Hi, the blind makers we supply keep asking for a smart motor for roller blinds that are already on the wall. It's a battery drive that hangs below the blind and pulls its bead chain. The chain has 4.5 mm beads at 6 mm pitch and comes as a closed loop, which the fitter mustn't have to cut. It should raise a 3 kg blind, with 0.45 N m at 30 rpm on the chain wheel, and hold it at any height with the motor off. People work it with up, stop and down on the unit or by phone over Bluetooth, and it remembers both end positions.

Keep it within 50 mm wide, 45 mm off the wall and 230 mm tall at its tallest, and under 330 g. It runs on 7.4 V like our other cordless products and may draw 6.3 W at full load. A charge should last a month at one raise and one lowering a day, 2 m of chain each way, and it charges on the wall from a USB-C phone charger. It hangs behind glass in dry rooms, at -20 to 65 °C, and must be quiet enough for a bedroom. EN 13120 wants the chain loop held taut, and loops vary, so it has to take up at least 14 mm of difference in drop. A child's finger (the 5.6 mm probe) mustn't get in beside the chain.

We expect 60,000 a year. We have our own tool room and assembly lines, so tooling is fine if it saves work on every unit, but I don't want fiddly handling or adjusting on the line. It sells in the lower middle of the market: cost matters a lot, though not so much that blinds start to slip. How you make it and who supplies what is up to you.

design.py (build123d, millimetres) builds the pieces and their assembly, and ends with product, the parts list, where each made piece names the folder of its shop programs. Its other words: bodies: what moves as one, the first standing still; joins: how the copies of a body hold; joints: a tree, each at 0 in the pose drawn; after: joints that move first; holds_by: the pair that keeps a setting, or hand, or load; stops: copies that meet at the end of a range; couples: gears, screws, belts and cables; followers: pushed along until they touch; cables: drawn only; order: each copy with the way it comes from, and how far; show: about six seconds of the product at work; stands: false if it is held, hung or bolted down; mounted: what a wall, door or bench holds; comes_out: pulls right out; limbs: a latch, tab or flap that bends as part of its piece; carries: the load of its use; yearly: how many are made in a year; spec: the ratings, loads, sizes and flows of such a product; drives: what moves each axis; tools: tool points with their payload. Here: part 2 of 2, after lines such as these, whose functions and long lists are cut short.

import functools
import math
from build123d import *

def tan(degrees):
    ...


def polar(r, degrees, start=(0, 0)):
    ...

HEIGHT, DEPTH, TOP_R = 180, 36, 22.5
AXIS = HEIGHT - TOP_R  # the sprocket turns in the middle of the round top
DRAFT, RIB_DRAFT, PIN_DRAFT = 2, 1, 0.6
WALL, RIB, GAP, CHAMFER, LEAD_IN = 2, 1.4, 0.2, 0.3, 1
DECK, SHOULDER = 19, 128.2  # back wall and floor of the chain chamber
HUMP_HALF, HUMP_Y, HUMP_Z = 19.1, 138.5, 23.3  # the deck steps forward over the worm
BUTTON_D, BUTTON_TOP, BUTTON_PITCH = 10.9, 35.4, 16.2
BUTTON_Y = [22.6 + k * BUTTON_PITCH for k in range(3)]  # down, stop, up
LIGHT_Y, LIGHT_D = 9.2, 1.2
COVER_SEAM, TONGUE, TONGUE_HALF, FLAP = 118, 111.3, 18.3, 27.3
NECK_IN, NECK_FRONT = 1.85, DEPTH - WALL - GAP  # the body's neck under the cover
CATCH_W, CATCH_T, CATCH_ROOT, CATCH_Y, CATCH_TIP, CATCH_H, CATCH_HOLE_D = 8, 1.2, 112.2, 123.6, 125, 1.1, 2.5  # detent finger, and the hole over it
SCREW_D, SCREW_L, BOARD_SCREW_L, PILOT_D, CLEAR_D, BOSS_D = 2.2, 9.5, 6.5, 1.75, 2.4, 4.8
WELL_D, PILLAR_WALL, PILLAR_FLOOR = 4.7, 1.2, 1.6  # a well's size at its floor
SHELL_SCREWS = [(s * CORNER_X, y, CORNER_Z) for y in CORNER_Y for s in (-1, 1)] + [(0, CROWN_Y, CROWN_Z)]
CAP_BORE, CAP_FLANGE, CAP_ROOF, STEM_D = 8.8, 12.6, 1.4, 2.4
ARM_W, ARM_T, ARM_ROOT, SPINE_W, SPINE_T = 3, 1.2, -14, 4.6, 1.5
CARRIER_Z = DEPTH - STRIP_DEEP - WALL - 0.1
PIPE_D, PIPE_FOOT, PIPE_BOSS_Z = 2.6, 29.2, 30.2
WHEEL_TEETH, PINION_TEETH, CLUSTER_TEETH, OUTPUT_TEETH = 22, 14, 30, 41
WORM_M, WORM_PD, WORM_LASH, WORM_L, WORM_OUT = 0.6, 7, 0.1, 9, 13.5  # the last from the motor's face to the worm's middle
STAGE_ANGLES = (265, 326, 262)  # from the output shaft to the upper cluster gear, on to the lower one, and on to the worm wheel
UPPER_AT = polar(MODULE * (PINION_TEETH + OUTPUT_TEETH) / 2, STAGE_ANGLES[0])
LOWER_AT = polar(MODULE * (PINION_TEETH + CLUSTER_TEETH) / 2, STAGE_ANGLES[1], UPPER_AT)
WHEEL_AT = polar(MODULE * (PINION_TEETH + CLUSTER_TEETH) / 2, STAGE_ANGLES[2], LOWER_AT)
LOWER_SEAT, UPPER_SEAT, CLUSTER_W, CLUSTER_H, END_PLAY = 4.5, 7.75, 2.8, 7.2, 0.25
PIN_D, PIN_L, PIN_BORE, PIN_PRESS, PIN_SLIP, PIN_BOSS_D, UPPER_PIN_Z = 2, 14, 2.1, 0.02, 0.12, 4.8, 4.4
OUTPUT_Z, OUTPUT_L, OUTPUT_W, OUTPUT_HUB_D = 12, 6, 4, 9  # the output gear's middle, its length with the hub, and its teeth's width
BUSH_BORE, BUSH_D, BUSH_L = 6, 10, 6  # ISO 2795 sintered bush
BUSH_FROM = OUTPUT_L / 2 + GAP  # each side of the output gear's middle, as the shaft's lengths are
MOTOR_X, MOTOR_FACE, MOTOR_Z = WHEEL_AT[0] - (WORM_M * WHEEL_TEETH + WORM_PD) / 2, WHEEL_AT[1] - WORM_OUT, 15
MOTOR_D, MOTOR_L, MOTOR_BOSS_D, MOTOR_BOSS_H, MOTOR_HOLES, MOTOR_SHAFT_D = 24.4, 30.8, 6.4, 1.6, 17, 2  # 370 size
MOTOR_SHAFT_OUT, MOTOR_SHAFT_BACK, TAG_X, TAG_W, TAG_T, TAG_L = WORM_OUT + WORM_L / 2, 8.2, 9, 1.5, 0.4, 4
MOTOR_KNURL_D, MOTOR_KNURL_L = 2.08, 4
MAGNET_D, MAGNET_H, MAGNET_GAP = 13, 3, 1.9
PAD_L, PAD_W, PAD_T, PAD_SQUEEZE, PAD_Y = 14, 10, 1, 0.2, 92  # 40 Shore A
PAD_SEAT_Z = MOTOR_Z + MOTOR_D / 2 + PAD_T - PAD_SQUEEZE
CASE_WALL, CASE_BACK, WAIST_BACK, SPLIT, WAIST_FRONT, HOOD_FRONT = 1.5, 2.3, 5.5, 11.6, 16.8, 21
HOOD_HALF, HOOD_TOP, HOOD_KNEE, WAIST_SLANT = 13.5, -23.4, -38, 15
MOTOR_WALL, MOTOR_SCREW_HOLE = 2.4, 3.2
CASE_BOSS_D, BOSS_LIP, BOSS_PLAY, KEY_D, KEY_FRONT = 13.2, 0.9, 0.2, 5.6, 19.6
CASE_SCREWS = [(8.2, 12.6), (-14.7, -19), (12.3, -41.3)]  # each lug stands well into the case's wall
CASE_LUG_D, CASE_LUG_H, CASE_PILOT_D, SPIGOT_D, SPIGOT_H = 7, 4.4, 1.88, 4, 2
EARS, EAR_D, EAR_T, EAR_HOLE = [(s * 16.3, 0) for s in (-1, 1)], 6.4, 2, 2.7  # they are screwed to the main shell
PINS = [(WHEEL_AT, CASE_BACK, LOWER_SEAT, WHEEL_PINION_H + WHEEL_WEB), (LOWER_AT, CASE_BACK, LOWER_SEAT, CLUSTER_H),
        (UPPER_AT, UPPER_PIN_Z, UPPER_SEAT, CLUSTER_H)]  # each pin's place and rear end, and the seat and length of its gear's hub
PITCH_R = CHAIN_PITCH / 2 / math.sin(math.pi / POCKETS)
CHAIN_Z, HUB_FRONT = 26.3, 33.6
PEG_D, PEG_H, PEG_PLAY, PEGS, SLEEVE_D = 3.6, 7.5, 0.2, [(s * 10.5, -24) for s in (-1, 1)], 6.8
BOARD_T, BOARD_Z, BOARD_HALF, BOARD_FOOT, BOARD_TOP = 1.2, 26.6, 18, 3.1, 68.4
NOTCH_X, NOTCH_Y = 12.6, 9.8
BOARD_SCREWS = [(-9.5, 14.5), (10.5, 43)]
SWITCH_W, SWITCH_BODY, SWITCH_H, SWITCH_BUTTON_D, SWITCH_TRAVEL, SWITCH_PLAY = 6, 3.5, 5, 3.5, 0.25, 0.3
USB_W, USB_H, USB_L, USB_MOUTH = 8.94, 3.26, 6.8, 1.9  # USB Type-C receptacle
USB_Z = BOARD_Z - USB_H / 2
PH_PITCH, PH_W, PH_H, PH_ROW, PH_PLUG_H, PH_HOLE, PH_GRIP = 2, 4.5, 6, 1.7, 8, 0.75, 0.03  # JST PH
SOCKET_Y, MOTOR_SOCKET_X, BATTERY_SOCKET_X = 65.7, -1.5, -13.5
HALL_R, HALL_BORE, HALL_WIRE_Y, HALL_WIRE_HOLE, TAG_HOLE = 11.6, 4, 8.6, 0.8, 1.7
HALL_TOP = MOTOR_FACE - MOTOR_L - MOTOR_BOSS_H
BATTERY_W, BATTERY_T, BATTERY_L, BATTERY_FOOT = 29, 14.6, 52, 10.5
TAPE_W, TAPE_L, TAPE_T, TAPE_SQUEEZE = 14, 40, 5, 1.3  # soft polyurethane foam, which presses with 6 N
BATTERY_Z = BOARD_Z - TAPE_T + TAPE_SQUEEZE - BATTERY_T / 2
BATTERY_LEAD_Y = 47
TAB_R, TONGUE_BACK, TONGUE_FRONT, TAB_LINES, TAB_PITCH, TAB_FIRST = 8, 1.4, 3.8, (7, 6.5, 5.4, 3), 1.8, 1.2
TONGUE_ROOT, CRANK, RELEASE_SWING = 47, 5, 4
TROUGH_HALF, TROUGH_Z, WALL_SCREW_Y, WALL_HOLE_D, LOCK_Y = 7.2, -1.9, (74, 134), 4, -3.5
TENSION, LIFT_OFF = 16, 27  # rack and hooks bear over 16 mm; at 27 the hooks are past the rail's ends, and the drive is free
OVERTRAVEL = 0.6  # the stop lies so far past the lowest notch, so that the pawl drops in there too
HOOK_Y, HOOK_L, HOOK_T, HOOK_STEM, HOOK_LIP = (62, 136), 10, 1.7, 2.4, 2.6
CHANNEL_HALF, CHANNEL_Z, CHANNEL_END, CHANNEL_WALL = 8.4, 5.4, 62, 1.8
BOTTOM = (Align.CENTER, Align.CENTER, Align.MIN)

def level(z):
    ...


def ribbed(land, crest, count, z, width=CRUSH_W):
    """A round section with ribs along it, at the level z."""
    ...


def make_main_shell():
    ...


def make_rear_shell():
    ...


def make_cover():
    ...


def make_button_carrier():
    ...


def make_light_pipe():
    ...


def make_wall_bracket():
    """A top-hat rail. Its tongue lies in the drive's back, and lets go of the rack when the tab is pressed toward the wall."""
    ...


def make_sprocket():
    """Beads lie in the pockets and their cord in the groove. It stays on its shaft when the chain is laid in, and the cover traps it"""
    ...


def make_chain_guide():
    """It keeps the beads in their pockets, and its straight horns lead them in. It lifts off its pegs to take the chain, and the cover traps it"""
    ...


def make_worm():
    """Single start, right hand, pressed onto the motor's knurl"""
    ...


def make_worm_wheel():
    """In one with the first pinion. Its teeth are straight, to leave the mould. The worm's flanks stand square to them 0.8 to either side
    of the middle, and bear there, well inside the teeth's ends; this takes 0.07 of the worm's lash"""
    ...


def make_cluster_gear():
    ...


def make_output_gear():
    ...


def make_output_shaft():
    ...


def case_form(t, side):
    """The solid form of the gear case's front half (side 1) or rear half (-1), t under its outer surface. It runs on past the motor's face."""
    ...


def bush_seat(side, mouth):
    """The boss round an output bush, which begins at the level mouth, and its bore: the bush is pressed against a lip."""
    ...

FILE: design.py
def make_gear_case_front():
    boss, bore = bush_seat(1, WAIST_FRONT - CASE_WALL)
    with BuildPart() as case:
        add(case_form(0, 1))
        with BuildSketch(level(SPLIT)):
            with Locations(*CASE_SCREWS):
                Circle(CASE_LUG_D / 2)
        extrude(amount=WAIST_FRONT - SPLIT, taper=RIB_DRAFT)
        add(case_form(CASE_WALL, 1), mode=Mode.SUBTRACT)
        with BuildSketch(Plane.YZ.offset(MOTOR_X)):  # its open end laps the rear half's motor wall
            Polygon((MOTOR_FACE - DEPTH, SPLIT), (MOTOR_FACE + GAP, SPLIT), (MOTOR_FACE + GAP + DEPTH * tan(2 * DRAFT), SPLIT + DEPTH), align=None)
        extrude(amount=HOOD_HALF + GAP, both=True, mode=Mode.SUBTRACT)
        add(boss)
        add(bore, mode=Mode.SUBTRACT)

        # the key stands in the deck, against the output's torque
        with Locations((*UPPER_AT, WAIST_FRONT)):
            Cylinder(KEY_D / 2, KEY_FRONT - WAIST_FRONT, align=BOTTOM)
        chamfer(case.edges(Select.LAST).group_by(Axis.Z)[-1], 0.5)

        # bosses over the gears, into which the pins slip
        for (x, y), foot, seat, hub in PINS:
            roof, face = (HOOD_FRONT if (x, y) == WHEEL_AT else WAIST_FRONT) - CASE_WALL, seat + hub + END_PLAY
            with Locations((x, y, face)):
                Cone(PIN_BOSS_D / 2 - 0.1, PIN_BOSS_D / 2, roof - face + 0.5, align=BOTTOM)
                Cylinder((PIN_D + PIN_SLIP) / 2, foot + PIN_L + 0.5 - face, align=BOTTOM, mode=Mode.SUBTRACT)
                Cone((PIN_D + PIN_SLIP) / 2 + CHAMFER, (PIN_D + PIN_SLIP) / 2, CHAMFER, align=BOTTOM, mode=Mode.SUBTRACT)

        # spigots lengthen the threads, and two of them set the halves to each other
        with Locations(*[(x, y, SPLIT - SPIGOT_H + 0.1) for x, y in CASE_SCREWS]):
            Cone(SPIGOT_D / 2 - SPIGOT_H * tan(DRAFT), SPIGOT_D / 2, SPIGOT_H - 0.1, align=BOTTOM)
        chamfer(case.edges(Select.LAST).group_by(Axis.Z)[0], CHAMFER)
        with BuildSketch(level(SPLIT - SPIGOT_H)):
            with Locations(*CASE_SCREWS):
                Circle(CASE_PILOT_D / 2)
        extrude(amount=WAIST_FRONT - SPLIT + SPIGOT_H, taper=PIN_DRAFT, mode=Mode.SUBTRACT)
    return case.part


def motor_holes():
    """For the motor's two screws, and the flared slot down which its boss goes onto a round seat."""
    r, top = MOTOR_BOSS_D / 2 + 0.05, HOOD_FRONT - CASE_WALL - MOTOR_Z
    with BuildPart() as holes:
        with BuildSketch(Plane.XZ.offset(-MOTOR_FACE)):
            with Locations((MOTOR_X, MOTOR_Z)):
                Circle(r)
                Polygon((-r, 0), (r, 0), (r, top - LEAD_IN), (r + LEAD_IN, top), (-r - LEAD_IN, top), (-r, top - LEAD_IN), align=None)
                with GridLocations(MOTOR_HOLES, 0, 2, 1):
                    Circle(MOTOR_SCREW_HOLE / 2)
        extrude(amount=-MOTOR_WALL - GAP)
    return holes.part


def make_gear_case_rear():
    (x0, y0), middle, (x1, y1) = CASE_SCREWS
    boss, bore = bush_seat(-1, WAIST_BACK + CASE_WALL + CHAMFER)
    with BuildPart() as wall:  # the motor's wall; its inner face is 2.4 from the motor at the screws
        with BuildSketch(Plane.YZ.offset(MOTOR_X)):
            Polygon((MOTOR_FACE - DEPTH, 0), *[(MOTOR_FACE + MOTOR_WALL + (MOTOR_Z - z) * tan(PIN_DRAFT), z) for z in (0, DEPTH)], (MOTOR_FACE - DEPTH, DEPTH), align=None)
        extrude(amount=HOOD_HALF + GAP, both=True)
    with BuildPart() as case:
        add(case_form(0, -1))
        with BuildSketch(level(SPLIT)):
            with Locations(*CASE_SCREWS):
                Circle(CASE_LUG_D / 2)
        extrude(amount=-CASE_LUG_H, taper=RIB_DRAFT)
        with BuildSketch(level(SPLIT)):
            SlotCenterToCenter(math.dist(*EARS), EAR_D)
            with Locations(*EARS):
                Circle(EAR_HOLE / 2, mode=Mode.SUBTRACT)
        extrude(amount=-EAR_T)
        add(case_form(CASE_WALL, -1) - wall.part, mode=Mode.SUBTRACT)
        add(case_form(CASE_WALL + 0.1, 1) & wall.part)
        with Locations((MOTOR_X, MOTOR_FACE)):
            Box(2 * (HOOD_HALF + GAP), DEPTH, DEPTH, align=(Align.CENTER, Align.MAX, Align.MIN), mode=Mode.SUBTRACT)
        add(motor_holes(), mode=Mode.SUBTRACT)
        add(boss)
        add(bore, mode=Mode.SUBTRACT)

        # the gears' seats; the upper pin is pressed down to its floor, the others flush with the back
        with Locations((*UPPER_AT, UPPER_PIN_Z - 1)):
            Cone(PIN_BOSS_D / 2 - 0.1, PIN_BOSS_D / 2, WAIST_BACK - UPPER_PIN_Z + 1.5, align=BOTTOM)
        for (x, y), foot, seat, hub in PINS:
            with Locations((x, y, seat - CASE_WALL)):
                Cylinder(PIN_BOSS_D / 2, CASE_WALL, align=BOTTOM)
            with Locations((x, y, foot)):
                Cylinder((PIN_D - PIN_PRESS) / 2, seat - foot, align=BOTTOM, mode=Mode.SUBTRACT)
            with Locations((x, y, seat - CHAMFER)):
                Cone((PIN_D - PIN_PRESS) / 2, (PIN_D - PIN_PRESS) / 2 + CHAMFER, CHAMFER, align=BOTTOM, mode=Mode.SUBTRACT)

        # a round, a loose and an oblong seat for the spigots
        with BuildSketch(level(SPLIT)):
            with Locations((x0, y0)):
                Circle(SPIGOT_D / 2 + 0.05)
            with Locations(middle):
                Circle(SPIGOT_D / 2 + GAP)
            with Locations((x1, y1)):
                SlotCenterToCenter(0.5, SPIGOT_D + 0.1, rotation=math.degrees(math.atan2(y1 - y0, x1 - x0)))
        extrude(amount=-SPIGOT_H, taper=DRAFT, mode=Mode.SUBTRACT)
        with Locations(*[(x, y, SPLIT - CASE_LUG_H) for x, y in CASE_SCREWS]):
            Cylinder(CLEAR_D / 2 + 0.05, CASE_LUG_H, align=BOTTOM, mode=Mode.SUBTRACT)
    return case.part


def make_damping_pad():
    with BuildPart() as pad:
        with BuildSketch():
            RectangleRounded(PAD_W, PAD_L, 1)
        extrude(amount=PAD_T)
    return pad.part


def make_battery_tape():
    with BuildPart() as tape:
        with BuildSketch():
            RectangleRounded(TAPE_W, TAPE_L, 1)
        extrude(amount=TAPE_T)
    return tape.part


def pin_row(x, count):
    return [x + (k - (count - 1) / 2) * PH_PITCH for k in range(count)]


def main_board_outline():
    right = [(NOTCH_X, BOARD_FOOT), (NOTCH_X, NOTCH_Y), (BOARD_HALF, NOTCH_Y), (BOARD_HALF, BOARD_TOP)]
    return right + [(-x, y) for x, y in reversed(right)]


def make_main_board():
    with BuildPart() as board:
        with BuildSketch() as plan:
            Polygon(*main_board_outline(), align=None)
            fillet(plan.vertices(), 1)
            with Locations(*BOARD_SCREWS):
                Circle(CLEAR_D / 2, mode=Mode.SUBTRACT)
            with Locations(*[(x, SOCKET_Y) for x in pin_row(MOTOR_SOCKET_X, 6) + pin_row(BATTERY_SOCKET_X, 3)]):
                Circle(PH_HOLE / 2, mode=Mode.SUBTRACT)
        extrude(amount=BOARD_T)
    return board.part


def make_hall_board():
    with BuildPart() as board:
        with BuildSketch():
            Circle(HALL_R)
            Circle(HALL_BORE / 2, mode=Mode.SUBTRACT)
            with GridLocations(2 * TAG_X, 0, 2, 1):
                Circle(TAG_HOLE / 2, mode=Mode.SUBTRACT)
            with Locations(*[(x, -HALL_WIRE_Y) for x in pin_row(0, 6)]):
                Circle(HALL_WIRE_HOLE / 2, mode=Mode.SUBTRACT)
        extrude(amount=BOARD_T)
    return board.part


# Bought parts, all inside or behind the drive
def make_motor():
    with BuildPart() as motor:
        Cylinder(MOTOR_D / 2, MOTOR_L, rotation=(180, 0, 0), align=BOTTOM)
        fillet(motor.edges().group_by(Axis.Z)[-1], 1)
        with Locations((0, 0, -MOTOR_L - MOTOR_BOSS_H)):
            Cylinder(MOTOR_BOSS_D / 2, MOTOR_L + 2 * MOTOR_BOSS_H, align=BOTTOM)
        Cylinder(MOTOR_SHAFT_D / 2 + 0.02, 3 * MOTOR_L, mode=Mode.SUBTRACT)
        with GridLocations(MOTOR_HOLES, 0, 2, 1):
            Cylinder(1.5, 3.5, rotation=(180, 0, 0), align=BOTTOM, mode=Mode.SUBTRACT)
        with Locations((TAG_X, 0, -MOTOR_L), (-TAG_X, 0, -MOTOR_L)):
            Box(TAG_T, TAG_W, TAG_L, rotation=(180, 0, 0), align=BOTTOM)
    return motor.part


def make_motor_shaft():
    with BuildPart() as shaft:
        with Locations((0, 0, -MOTOR_L - MOTOR_SHAFT_BACK)):
            Cylinder(MOTOR_SHAFT_D / 2, MOTOR_SHAFT_BACK + MOTOR_L + MOTOR_SHAFT_OUT, align=BOTTOM)
        chamfer(shaft.edges().filter_by(GeomType.CIRCLE), GAP)
        extrude(ribbed(MOTOR_SHAFT_D, MOTOR_KNURL_D, 12, MOTOR_SHAFT_OUT - 0.6, 0.1), amount=MOTOR_KNURL_L, dir=(0, 0, -1))
    return shaft.part


def make_ring(bore, outside, length, edge=0):
    with BuildPart() as ring:
        with BuildSketch():
            Circle(outside / 2)
            if bore:
                Circle(bore / 2, mode=Mode.SUBTRACT)
        extrude(amount=length)
        if edge:
            chamfer(ring.edges().filter_by(GeomType.CIRCLE), edge)
    return ring.part


def make_screw(d, length, head_d, head_h, point, tip_d, sunk=False):
    head = [(d / 2, -head_h), (head_d / 2, 0), (0, 0)] if sunk else [(d / 2, 0), (head_d / 2, 0), (head_d / 2, head_h / 2), (head_d / 3.2, head_h), (0, head_h)]
    with BuildPart() as screw:
        with BuildSketch(Plane.XZ):
            Polygon((0, -length), (tip_d / 2, -length), (d / 2, point - length), *head, align=None)
        revolve(axis=Axis.Z)
        with BuildSketch(level(head[-1][1])):  # cross recess
            Rectangle(head_d / 2, d / 4)
            Rectangle(d / 4, head_d / 2)
        extrude(amount=-head_h / 2, mode=Mode.SUBTRACT)
    return screw.part


def make_battery():
    with BuildPart() as pack:
        with BuildSketch(Plane.XZ):
            SlotOverall(BATTERY_W, BATTERY_T)
        extrude(amount=-BATTERY_L)
        fillet(pack.edges().group_by(Axis.Y)[0] + pack.edges().group_by(Axis.Y)[-1], 1)
    return pack.part


def make_switch_body():
    with BuildPart() as body:
        Box(SWITCH_W, SWITCH_W, SWITCH_BODY, align=BOTTOM)
        with GridLocations(7.4, 4.5, 2, 2):  # terminals
            Box(1.6, 0.7, 0.3, align=BOTTOM)
        with Locations((0, 0, SWITCH_BODY)):
            Cylinder(SWITCH_BUTTON_D / 2 + 0.03, 2 * (0.8 + SWITCH_TRAVEL), mode=Mode.SUBTRACT)
    return body.part


def make_switch_plunger():
    with BuildPart() as plunger:
        with Locations((0, 0, SWITCH_BODY - 0.8)):
            Cylinder(SWITCH_BUTTON_D / 2, SWITCH_H - SWITCH_BODY + 0.8, align=BOTTOM)
        chamfer(plunger.edges().group_by(Axis.Z)[-1], 0.15)
    return plunger.part


def make_usb_socket():
    with BuildPart() as socket:
        with BuildSketch(Plane.XZ):
            RectangleRounded(USB_W, USB_H, 1.3)
        extrude(amount=-USB_L)
        with BuildSketch(Plane.XZ):
            RectangleRounded(8.34, 2.56, 1.1)
            Rectangle(6.69, 0.7, mode=Mode.SUBTRACT)  # tongue
        extrude(amount=-6.2, mode=Mode.SUBTRACT)
    return socket.part


def make_ph_socket(count):
    length, middle = (count + 0.95) * PH_PITCH, PH_ROW - PH_W / 2
    with BuildPart() as socket:
        with Locations((0, middle)):
            Box(length, PH_W, PH_H, align=BOTTOM)
        with Locations((0, middle, 1.5)):
            Box(length - 1, PH_W - 1, PH_H, align=BOTTOM, mode=Mode.SUBTRACT)
        with Locations((0, PH_ROW, 1.5)):  # keyway
            Box(length - 4.5, 1.2, PH_H, align=BOTTOM, mode=Mode.SUBTRACT)
        with Locations(*[(x, 0) for x in pin_row(0, count)]):
            Box(0.5, 0.5, BOARD_T + 1, rotation=(180, 0, 0), align=BOTTOM)
    return socket.part


def make_ph_plug(count):
    length, middle = (count + 0.95) * PH_PITCH, PH_ROW - PH_W / 2
    with BuildPart() as plug:
        with Locations((0, middle, 1.5)):
            Box(length - 1, PH_W - 1 + PH_GRIP, PH_H - 1.5, align=BOTTOM)
        with Locations((0, PH_ROW - 0.4, 1.5)):  # key
            Box(length - 4.7, 0.8, PH_H - 1.5, align=BOTTOM)
        with Locations((0, middle, PH_H)):
            Box(length, PH_W, PH_PLUG_H - PH_H, align=BOTTOM)
    return plug.part


FOOT = TAB_R
BODY = Location((0, DEPTH, FOOT), (90, 0, 0))
CASE = BODY * Pos(0, AXIS)
UPRIGHT, FLIP = Rot(-90, 0, 0), Rot(180, 0, 0)
FRONT, BACK, UP, DOWN, RIGHT = [0, -1, 0], [0, 1, 0], [0, 0, 1], [0, 0, -1], [1, 0, 0]
MOTOR_AT = CASE * Pos(MOTOR_X, MOTOR_FACE, MOTOR_Z) * UPRIGHT


def meshed(pinion_turn, toward_pinion, count):
    """How a wheel is turned to mesh with its pinion."""
    return toward_pinion - (180 - PINION_TEETH * (toward_pinion + 180 - pinion_turn)) / count


LOWER_TURN = meshed(0, STAGE_ANGLES[2], CLUSTER_TEETH)
UPPER_TURN = meshed(LOWER_TURN, STAGE_ANGLES[1], CLUSTER_TEETH)
OUTPUT_TURN = meshed(UPPER_TURN, STAGE_ANGLES[0], OUTPUT_TEETH)


def at(x, y, z):
    """A point of the housing, in the product's frame."""
    return [x, DEPTH - z, FOOT + y]


if __name__ == "__main__":
    screw, board_screw = (make_screw(SCREW_D, length, 4.2, 1.8, 1.8, 0.4) for length in (SCREW_L, BOARD_SCREW_L))
    motor_screw, wall_screw = make_screw(3, 5, 5.6, 2.4, 0.35, 2.3), make_screw(3.5, 25, 7, 1.75, 4.2, 0.3, sunk=True)
    output_bush, gear_pin, cluster_gear = make_ring(BUSH_BORE, BUSH_D, BUSH_L, CHAMFER), make_ring(0, PIN_D, PIN_L, 0.2), make_cluster_gear()
    pad, switch_body, switch_plunger = make_damping_pad(), make_switch_body(), make_switch_plunger()
    switches = [BODY * Pos(0, y, BOARD_Z + BOARD_T) for y in BUTTON_Y]
    motor_socket, battery_socket = (BODY * Pos(x, SOCKET_Y, BOARD_Z) * FLIP for x in (MOTOR_SOCKET_X, BATTERY_SOCKET_X))
    assembly = Compound(children=[
        BODY * make_wall_bracket(),  # Wall bracket-1
        *[BODY * Pos(0, y, TROUGH_Z) * wall_screw for y in WALL_SCREW_Y],  # Wall screw
        BODY * make_main_shell(),  # Main shell-1
        BODY * make_rear_shell(),  # Rear shell-1
        BODY * make_cover(),  # Cover-1
        *[BODY * Pos(x, y, z - PILLAR_FLOOR) * FLIP * screw for x, y, z in SHELL_SCREWS],  # Shell screw
        BODY * make_button_carrier(),  # Button carrier-1
        BODY * Pos(0, LIGHT_Y, PIPE_FOOT) * make_light_pipe(),  # Light pipe-1
        BODY * Pos(0, AXIS, CHAIN_Z) * make_sprocket(),  # Sprocket-1
        BODY * Pos(0, AXIS, HUMP_Z) * make_chain_guide(),  # Chain guide-1
        CASE * make_gear_case_front(),  # Gear case front-1
        CASE * make_gear_case_rear(),  # Gear case rear-1
        *[CASE * Pos(x, y, SPLIT - CASE_LUG_H) * FLIP * screw for x, y in CASE_SCREWS],  # Case screw
        *[CASE * Pos(x, y, SPLIT - EAR_T) * FLIP * board_screw for x, y in EARS],  # Gear unit screw
        CASE * Pos(0, 0, OUTPUT_Z) * make_output_shaft(),  # Output shaft-1
        CASE * Pos(0, 0, OUTPUT_Z) * Rot(0, 0, OUTPUT_TURN) * make_output_gear(),  # Output gear-1
        *[CASE * Pos(0, 0, OUTPUT_Z) * side * Pos(0, 0, BUSH_FROM) * output_bush for side in (FLIP, Pos())],  # Output bush
        CASE * Pos(*LOWER_AT, LOWER_SEAT) * Rot(0, 0, LOWER_TURN) * cluster_gear,  # Cluster gear-1
        CASE * Pos(*UPPER_AT, UPPER_SEAT) * Rot(0, 0, UPPER_TURN) * cluster_gear,  # Cluster gear-2
        CASE * Pos(*WHEEL_AT, LOWER_SEAT) * make_worm_wheel(),  # Worm wheel-1
        *[CASE * Pos(*place, foot) * gear_pin for place, foot, seat, hub in PINS],  # Gear pin
        MOTOR_AT * make_motor(),  # Motor-1
        MOTOR_AT * make_motor_shaft(),  # Motor shaft-1
        *[MOTOR_AT * Pos(s * MOTOR_HOLES / 2, 0, MOTOR_WALL) * motor_screw for s in (-1, 1)],  # Motor screw, thread lock
        MOTOR_AT * Pos(0, 0, WORM_OUT) * Rot(0, 0, 180) * make_worm(),  # Worm-1
        MOTOR_AT * Pos(0, 0, HALL_TOP - MOTOR_FACE) * FLIP * make_hall_board(),  # Hall board-1
        MOTOR_AT * Pos(0, 0, HALL_TOP - MOTOR_FACE - BOARD_T - MAGNET_GAP) * FLIP * make_ring(MOTOR_SHAFT_D - 0.03, MAGNET_D, MAGNET_H),  # Encoder magnet-1
        *[BODY * Pos(MOTOR_X, PAD_Y, z) * pad for z in (PAD_SEAT_Z - PAD_T, WALL)],  # Damping pad
        BODY * Pos(0, 0, BOARD_Z) * make_main_board(),  # Main board-1
        *[BODY * Pos(x, y, BOARD_Z) * FLIP * board_screw for x, y in BOARD_SCREWS],  # Board screw
        *[place * switch_body for place in switches],  # Switch body
        *[place * switch_plunger for place in switches],  # Switch plunger
        BODY * Pos(0, USB_MOUTH, USB_Z) * make_usb_socket(),  # Charging socket-1
        motor_socket * make_ph_socket(6),  # Motor socket-1
        motor_socket * make_ph_plug(6),  # Motor plug-1
        battery_socket * make_ph_socket(3),  # Battery socket-1
        battery_socket * make_ph_plug(3),  # Battery plug-1
        BODY * Pos(0, BATTERY_FOOT, BATTERY_Z) * make_battery(),  # Battery-1
        BODY * Pos(0, BATTERY_FOOT + BATTERY_L / 2, BOARD_Z - TAPE_T) * make_battery_tape(),  # Battery tape-1
    ])


def made(name, material, finish, **more):
    return {name: {"folder": name.lower().replace(" ", "_"), "material": material, "finish": finish, **more}}


def copies(name, count):
    return [f"{name}-{k + 1}" for k in range(count)]


def put(what, way=None, travel=0, **more):
    return {"put": [what] if isinstance(what, str) else what, **({"from": way, "travel": travel} if way else {}), **more}


def hinge(name, point, axis, **more):
    return {"name": name, "type": "hinge", "on": "housing", "moves": name, "at": point, "axis": axis, **more}


def motor_wire(k, finish):
    """From the Hall board down, and forward into the plug."""
    x, z, plug = pin_row(MOTOR_SOCKET_X, 6)[k], MOTOR_Z - HALL_WIRE_Y, BOARD_Z - PH_PLUG_H
    start = pin_row(MOTOR_X, 6)[k]
    return {"d": 1, "finish": finish, "through": [["housing", at(start, AXIS + HALL_TOP - BOARD_T, z), DOWN], ["housing", at(start, SOCKET_Y + 6, z), DOWN],
                                                  ["housing", at(x, SOCKET_Y, z + 6), FRONT], ["housing", at(x, SOCKET_Y, plug), FRONT]]}


def battery_wire(k, finish):
    """Out of the pack's sleeve, up along its back and forward into the plug. The plug swings clear of the open shell on it, and once plugged in it has no slack to stray."""
    x, z = polar(BATTERY_T / 2 + 0.6, 228 + 8 * k, ((BATTERY_T - BATTERY_W) / 2, BATTERY_Z))
    pin = pin_row(BATTERY_SOCKET_X, 3)[k]
    return {"d": 1, "finish": finish, "through": [["housing", at(x, BATTERY_LEAD_Y, z), UP], ["housing", at((x + pin) / 2, SOCKET_Y - 5, z), UP],
                                                  ["housing", at(pin, SOCKET_Y, z + 5), FRONT], ["housing", at(pin, SOCKET_Y, BOARD_Z - PH_PLUG_H), FRONT]]}


WHITE = "#f4f4f2 plastic"
MOTOR = "brushed DC motor 370 with front ball bearing, knurled shaft end and rear shaft, 7.4 V, 5 W, 8900 rpm at 0.0054 N m and 0.95 A, stall 0.036 N m"
SWITCH = "tactile switch 6 x 6 x 5, surface mount, 1.6 N"
KEYS, MOTOR_SCREWS, GEAR_PINS = ["down", "stop", "up"], copies("Motor screw, thread lock", 2), copies("Gear pin", 3)
KEY_SWING = round(math.degrees((SWITCH_PLAY + SWITCH_TRAVEL) / -ARM_ROOT), 2)
CATCH_SWING = round(math.degrees(CATCH_H / (CATCH_Y - 0.3 - CATCH_H - CATCH_ROOT)), 1)
SPROCKET_AT, COVER_TRAVEL, GUIDE_TRAVEL = at(0, AXIS, CHAIN_Z), 70, 15

product = {
    "name": "Smart blind chain motor",
    "yearly": 60000,
    "pieces": {
        **made("Main shell", "ABS", WHITE), **made("Rear shell", "ABS", WHITE), **made("Cover", "ABS", WHITE),
        **made("Button carrier", "ABS", WHITE), **made("Light pipe", "PC", "clear"), **made("Wall bracket", "ABS", WHITE),
        **made("Sprocket", "acetal (POM)", WHITE), **made("Chain guide", "acetal (POM)", WHITE),
        **made("Gear case front", "PA6-GF30", "black plastic"), **made("Gear case rear", "PA6-GF30", "black plastic"),
        **made("Worm", "brass C360", "brass"), **made("Worm wheel", "acetal (POM)", "white plastic"),
        **made("Cluster gear", "sintered steel", "dark grey steel"), **made("Output gear", "sintered steel", "dark grey steel"),
        **made("Output shaft", "free-cutting steel 11SMnPb30", "steel"),
        **made("Damping pad", "rubber EPDM", "black rubber"), **made("Battery tape", "foam", "dark grey foam"),
        **made("Main board", "FR4", "green"), **made("Hall board", "FR4", "green"),
        "Motor": {"bought": MOTOR, "material": "steel", "finish": "zinc steel", "grams": 50,
                  "threads": [{"male": False, "d": 3, "pitch": 0.5, "from": [s * MOTOR_HOLES / 2, 0, 0], "to": [s * MOTOR_HOLES / 2, 0, -3.5]} for s in (-1, 1)]},
        "Motor shaft": {"bought": MOTOR, "material": "steel", "finish": "steel", "grams": 1.4},
        "Encoder magnet": {"bought": "encoder ring magnet 13 x 2 x 3, 8 poles, plastic-bonded ferrite", "material": "bonded ferrite", "finish": "dark grey", "grams": 1.4},
        "Output bush": {"bought": "sintered bronze bush 6 x 10 x 6", "material": "sintered bronze SINT-A50, oil-soaked", "finish": "bronze, brass-coloured", "grams": 2},
        "Gear pin": {"bought": "ISO2338 2x14"},
        "Shell screw": {"bought": "TAPPING 2.2x9.5"}, "Case screw": {"bought": "TAPPING 2.2x9.5"},
        "Board screw": {"bought": "TAPPING 2.2x6.5"}, "Gear unit screw": {"bought": "TAPPING 2.2x6.5"},
        "Motor screw, thread lock": {"bought": "ISO7045 M3x5"},  # 2.6 deep: the motor takes 3 at most
        "Wall screw": {"bought": "WOOD 3.5x25"},
        "Switch body": {"bought": SWITCH, "material": "pa6", "finish": "black plastic", "grams": 0.25},
        "Switch plunger": {"bought": SWITCH, "material": "pom", "finish": "grey plastic", "grams": 0.034},
        "Charging socket": {"bought": "USB-C socket, 6 pins, 5 V 3 A", "material": "stainless steel", "finish": "stainless steel", "grams": 0.6},
        "Motor socket": {"bought": "JST PH socket B6B-PH-K, 6 pins, 2 A", "material": "pa6", "finish": "white plastic", "grams": 0.35},
        "Motor plug": {"bought": "JST PH plug PHR-6, keyed, 2 A", "material": "pa6", "finish": "white plastic", "grams": 0.35},
        "Battery socket": {"bought": "JST PH socket B3B-PH-K, 3 pins, 2 A", "material": "pa6", "finish": "white plastic", "grams": 0.2},
        "Battery plug": {"bought": "JST PH plug PHR-3, keyed, 2 A", "material": "pa6", "finish": "white plastic", "grams": 0.2},
        "Battery": {"bought": "lithium-ion battery pack, two 14500 cells, 7.4 V 0.6 Ah, 2 A, with protection board, balancer and thermistor",
                    "material": "cells in shrink sleeve", "finish": "blue plastic", "grams": 46},
    },
    "bodies": {
        "wall": ["Wall bracket-1", *copies("Wall screw", 2)],
        "housing": ["Main shell-1", "Rear shell-1", *copies("Shell screw", 5), "Button carrier-1", "Light pipe-1",
                    "Gear case front-1", "Gear case rear-1", *copies("Case screw", 3), *copies("Gear unit screw", 2), *copies("Output bush", 2), *GEAR_PINS,
                    "Motor-1", *MOTOR_SCREWS, "Hall board-1", *copies("Damping pad", 2), "Main board-1", *copies("Board screw", 2),
                    *copies("Switch body", 3), "Charging socket-1", "Motor socket-1", "Motor plug-1", "Battery socket-1", "Battery plug-1", "Battery-1", "Battery tape-1"],
        "sprocket": ["Sprocket-1", "Output shaft-1", "Output gear-1"],
        "upper cluster": ["Cluster gear-2"],
        "lower cluster": ["Cluster gear-1"],
        "worm wheel": ["Worm wheel-1"],
        "rotor": ["Motor shaft-1", "Worm-1", "Encoder magnet-1"],
        "guide": ["Chain guide-1"],
        "cover": ["Cover-1"],
        **{f"{key} switch": [plunger] for key, plunger in zip(KEYS, copies("Switch plunger", 3))},
    },
    "joins": [
        ["Button carrier-1", "Main shell-1", "press"], ["Light pipe-1", "Main shell-1", "press"],
        # tape and pads stick by their own adhesive
        ["Battery tape-1", "Main board-1", "glue"], ["Battery-1", "Battery tape-1", "glue"],
        ["Damping pad-1", "Main shell-1", "glue"], ["Damping pad-2", "Rear shell-1", "glue"],
        ["Output bush-1", "Gear case rear-1", "press"], ["Output bush-2", "Gear case front-1", "press"],
        *[[pin, "Gear case rear-1", "press"] for pin in GEAR_PINS],
        ["Output gear-1", "Output shaft-1", "press"], ["Sprocket-1", "Output shaft-1", "press"],
        ["Worm-1", "Motor shaft-1", "press"], ["Encoder magnet-1", "Motor shaft-1", "press"], ["Hall board-1", "Motor-1", "solder"],
        *[[part, "Main board-1", "solder"] for part in (*copies("Switch body", 3), "Charging socket-1", "Motor socket-1", "Battery socket-1")],
        ["Motor plug-1", "Motor socket-1", "press"], ["Battery plug-1", "Battery socket-1", "press"],  # friction locks that unplug by hand
    ],
    "joints": [
        # over the lower 16 mm, in steps of 2, the tongue's pawl holds the drive in the rack against the chain's pull
        {"name": "tension", "type": "slide", "on": "wall", "moves": "housing", "at": at(0, HOOK_Y[0], 0), "axis": UP, "range": [-OVERTRAVEL, LIFT_OFF],
         "comes_out": True, "after": {"release": RELEASE_SWING}, "holds_by": ["Rear shell-1", "release"]},
        hinge("sprocket", SPROCKET_AT, FRONT),
        *[hinge(name, at(x, AXIS + y, seat), FRONT) for name, ((x, y), foot, seat, hub) in zip(("worm wheel", "lower cluster", "upper cluster"), PINS)],
        hinge("rotor", at(MOTOR_X, AXIS + MOTOR_FACE, MOTOR_Z), UP),
        {"name": "cover", "type": "slide", "on": "housing", "moves": "cover", "at": at(0, SHOULDER, FLAP), "axis": UP, "range": [0, COVER_TRAVEL],
         "comes_out": True, "holds_by": ["Main shell-1", "Cover-1"]},
        {"name": "guide", "type": "slide", "on": "housing", "moves": "guide", "at": at(0, AXIS + PEGS[0][1], HUMP_Z), "axis": FRONT, "range": [0, GUIDE_TRAVEL],
         "comes_out": True, "after": {"cover": COVER_TRAVEL}},
        *[{"name": f"{key} switch", "type": "slide", "on": "housing", "moves": f"{key} switch", "at": at(0, y, BOARD_Z + BOARD_T + SWITCH_H), "axis": BACK,
           "range": [0, SWITCH_TRAVEL]} for key, y in zip(KEYS, BUTTON_Y)],
    ],
    "limbs": [
        *[{"name": f"{key} button", "of": "Button carrier-1", "box": [[ARM_ROOT + GAP, y - BUTTON_PITCH / 2 + 1, BOARD_Z], [CAP_FLANGE, y + BUTTON_PITCH / 2 - 1, DEPTH]],
           "at": at(ARM_ROOT, y, CARRIER_Z - ARM_T / 2), "axis": UP, "range": [0, KEY_SWING]} for key, y in zip(KEYS, BUTTON_Y)],
        {"name": "cover detent", "of": "Main shell-1", "box": [[-CATCH_W / 2 - 0.5, CATCH_ROOT + GAP, NECK_FRONT - WALL], [CATCH_W / 2 + 0.5, CATCH_TIP + 0.5, DEPTH]],
         "at": at(0, CATCH_ROOT, NECK_FRONT - CATCH_T / 2), "axis": [-1, 0, 0], "range": [0, CATCH_SWING]},
        {"name": "release", "of": "Wall bracket-1", "box": [[-TAB_R - 1, -TAB_R - 1, -1], [TAB_R + 1, TONGUE_ROOT - 1, CHANNEL_Z]],
         "at": at(0, TONGUE_ROOT - 1, (TONGUE_BACK + TONGUE_FRONT) / 2), "axis": RIGHT, "range": [0, RELEASE_SWING]},
    ],
    "followers": [
        {"joint": "cover detent", "between": ["cover detent", "Cover-1"], "toward": -1},  # the closing cover presses it in; to open, a screwdriver does
        *[{"joint": f"{key} switch", "between": [plunger, f"{key} button"], "toward": -1} for key, plunger in zip(KEYS, copies("Switch plunger", 3))],
    ],
    "stops": [
        {"joint": "tension", "at": -OVERTRAVEL, "between": ["Rear shell-1", "Wall bracket-1"]},
        {"joint": "cover", "at": 0, "between": ["Cover-1", "Main shell-1"]},  # the detent holds it the seam's 0.2 short of this
        {"joint": "guide", "at": 0, "between": ["Chain guide-1", "Main shell-1"]},
    ],
    "couples": [
        {"follows": "upper cluster", "drive": "sprocket", "ratio": -OUTPUT_TEETH / PINION_TEETH, "between": ["Cluster gear-2", "Output gear-1"]},
        {"follows": "lower cluster", "drive": "upper cluster", "ratio": -CLUSTER_TEETH / PINION_TEETH, "between": ["Cluster gear-1", "Cluster gear-2"]},
        {"follows": "worm wheel", "drive": "lower cluster", "ratio": -CLUSTER_TEETH / PINION_TEETH, "between": ["Worm wheel-1", "Cluster gear-1"]},
        {"follows": "rotor", "drive": "worm wheel", "ratio": WHEEL_TEETH, "between": ["Worm-1", "Worm wheel-1"]},
    ],
    # Greased, at a friction of 0.1, the train passes 32% (worm 44, three spur stages 80, bushes 92): the motor's rated 5.4 mN m gives 0.51 N m at 30 rpm,
    # and 0.45 N m takes 4.5 W at its shaft and 0.85 A. The bridge's 1.36 A limit gives 0.77 N m, and still 0.55 at a friction of 0.17.
    # At rest the worm locks from a friction of 0.08 up; at 0.05 the rated load brings 0.5 mN m back to the motor, whose brushes hold 0.85.
    "drives": [{"joint": "sprocket", "by": ["Motor-1", "Motor shaft-1"], "rated": 0.45, "peak": 0.75, "speed": 180}],
    "tools": [{"on": "Sprocket-1", "at": at(PITCH_R, AXIS, CHAIN_Z), "payload_kg": 3}],

    # Rails: VBUS, 5 V 0.6 A from the USB-C socket, feeds the step-up charger U1 (8.4 V, 0.3 A).
    #   VBAT, 7.4 V 1.4 A at most from the battery through its plug BT1 and the fuse F1, feeds the H-bridge U2, which works from 4.5 V, and the regulator U3.
    #   +3V3, 30 mA from U3, feeds the Bluetooth controller U4, the status light, U2's current reference and the load switch Q1.
    #   HALL_PLUS, 3.3 V 6 mA from Q1, feeds the Hall latches; U4 turns it on only while the motor runs. At rest the drive takes under 0.1 mA,
    #   eight months on a charge, and it is shipped with U4 switched off until a button is pressed.
    # Motor: U2, limited to 1.36 A, through J2 and the outer two wires of the motor harness to the Hall board and the motor's tags.
    # Encoder: two Hall latches, through the inner four wires (ground, A, B, HALL_PLUS) to U4.
    # Battery: plus, minus and thermistor in the battery harness; the thermistor goes to U1.
    # Buttons: SW1 down, SW2 stop and SW3 up are on the main board and go to U4. Stop switches U2 off, as do one second without Hall pulses
    #   and too much current, which U2 reports to U4.
    "cables": [  # the bead of hot-melt that relieves the wires at the Hall board is left out
        *[motor_wire(k, f"{colour} plastic") for k, colour in enumerate(("red", "black", "yellow", "green", "blue", "white"))],
        *[battery_wire(k, f"{colour} plastic") for k, colour in enumerate(("red", "black", "yellow"))],
    ],
    "order": [
        {"group": "front case", "steps": [put("Gear case front-1"), put("Output bush-2", BACK, 15)]},
        {"group": "output", "steps": [put("Output shaft-1"), put("Output gear-1", BACK, 15)]},
        {"group": "motor", "steps": [put(["Motor-1", "Motor shaft-1"]), put("Worm-1", UP, 12), put("Hall board-1", DOWN, 12), put("Encoder magnet-1", DOWN, 10)]},
        {"group": "gear unit", "steps": [
            put("Gear case rear-1"), put("Output bush-1", FRONT, 15), put("@motor", FRONT, 25), put(MOTOR_SCREWS, UP, 10), put(GEAR_PINS, FRONT, 20),
            # each gear drops onto its own greased pin; worm and teeth get 0.5 g of grease (PAO with PTFE, NLGI 1, fit for plastics, -40 to 120 C)
            put("Cluster gear-1", FRONT, 20), put("Cluster gear-2", FRONT, 20), put("Worm wheel-1", FRONT, 20), put("@output", FRONT, 20),
            put("@front case", FRONT, 30), put(copies("Case screw", 3), BACK, 20)]},
        {"group": "board", "steps": [put("Main board-1"), *[put([f"Switch body-{k}", f"Switch plunger-{k}"], FRONT, 10) for k in (1, 2, 3)],
                                     put(["Charging socket-1", "Motor socket-1", "Battery socket-1"], BACK, 10)]},
        {"group": "back", "steps": [put("Rear shell-1"), put("Damping pad-2", FRONT, 25)]},
        {"group": "bracket", "steps": [put("Wall bracket-1"), put(copies("Wall screw", 2), FRONT, 30)]},
        put("Main shell-1"),
        put(["Light pipe-1", "Button carrier-1", "Damping pad-1"], BACK, 40),
        put("@board", path=[[0, 0, 1.1], [0, 40, 0]]),
        put(copies("Board screw", 2), BACK, 40),
        put("@gear unit", BACK, 40),
        put(copies("Gear unit screw", 2), BACK, 20),
        put(["Motor plug-1", "Battery tape-1"], BACK, 30),
        put("Battery-1", BACK, 30),
        put("Battery plug-1", BACK, 20),  # both leads are plugged in and lie in view before the shell is shut
        put("@back", BACK, 30),
        put(copies("Shell screw", 5), BACK, 35),
        put("Sprocket-1", FRONT, 20),
        put("Chain guide-1", FRONT, GUIDE_TRAVEL),
        put("Cover-1", UP, COVER_TRAVEL),
        put("@bracket", path=[[0, 0, 0.5 - LIFT_OFF], [0, 30, 0]]),  # the bracket is on the wall first, and the drive is hooked onto it
    ],
    "show": [
        {"move": {"cover": 62}, "seconds": 0.9},
        {"move": {"up button": KEY_SWING}, "seconds": 0.2},
        {"move": {"up button": 0, "sprocket": 360}, "seconds": 2, "steady": True},
        {"move": {"down button": KEY_SWING}, "seconds": 0.2},
        {"move": {"down button": 0, "sprocket": 180}, "seconds": 1, "steady": True},
        {"move": {"stop button": KEY_SWING}, "seconds": 0.2},
        {"move": {"stop button": 0, "cover": 0}, "seconds": 0.8},
        {"move": {"release": RELEASE_SWING}, "seconds": 0.2},
        {"move": {"tension": TENSION}, "seconds": 0.4},
        {"move": {"tension": 0}, "seconds": 0.4},
        {"move": {"release": 0}, "seconds": 0.2},
    ],
    "stands": False,
    "mounted": ["Wall bracket-1", *copies("Wall screw", 2)],
    "carries": [{"on": ["Sprocket-1"], "newtons": 55, "way": UP}],
    "spec": {"grams": 290,
             "size": [2 * TOP_R, None, FOOT + HEIGHT], "volts": 7.4, "watts": 6.3, "celsius": [-20, 65], "loads": [{"joint": "sprocket", "newton_metres": 0.45}]},
}
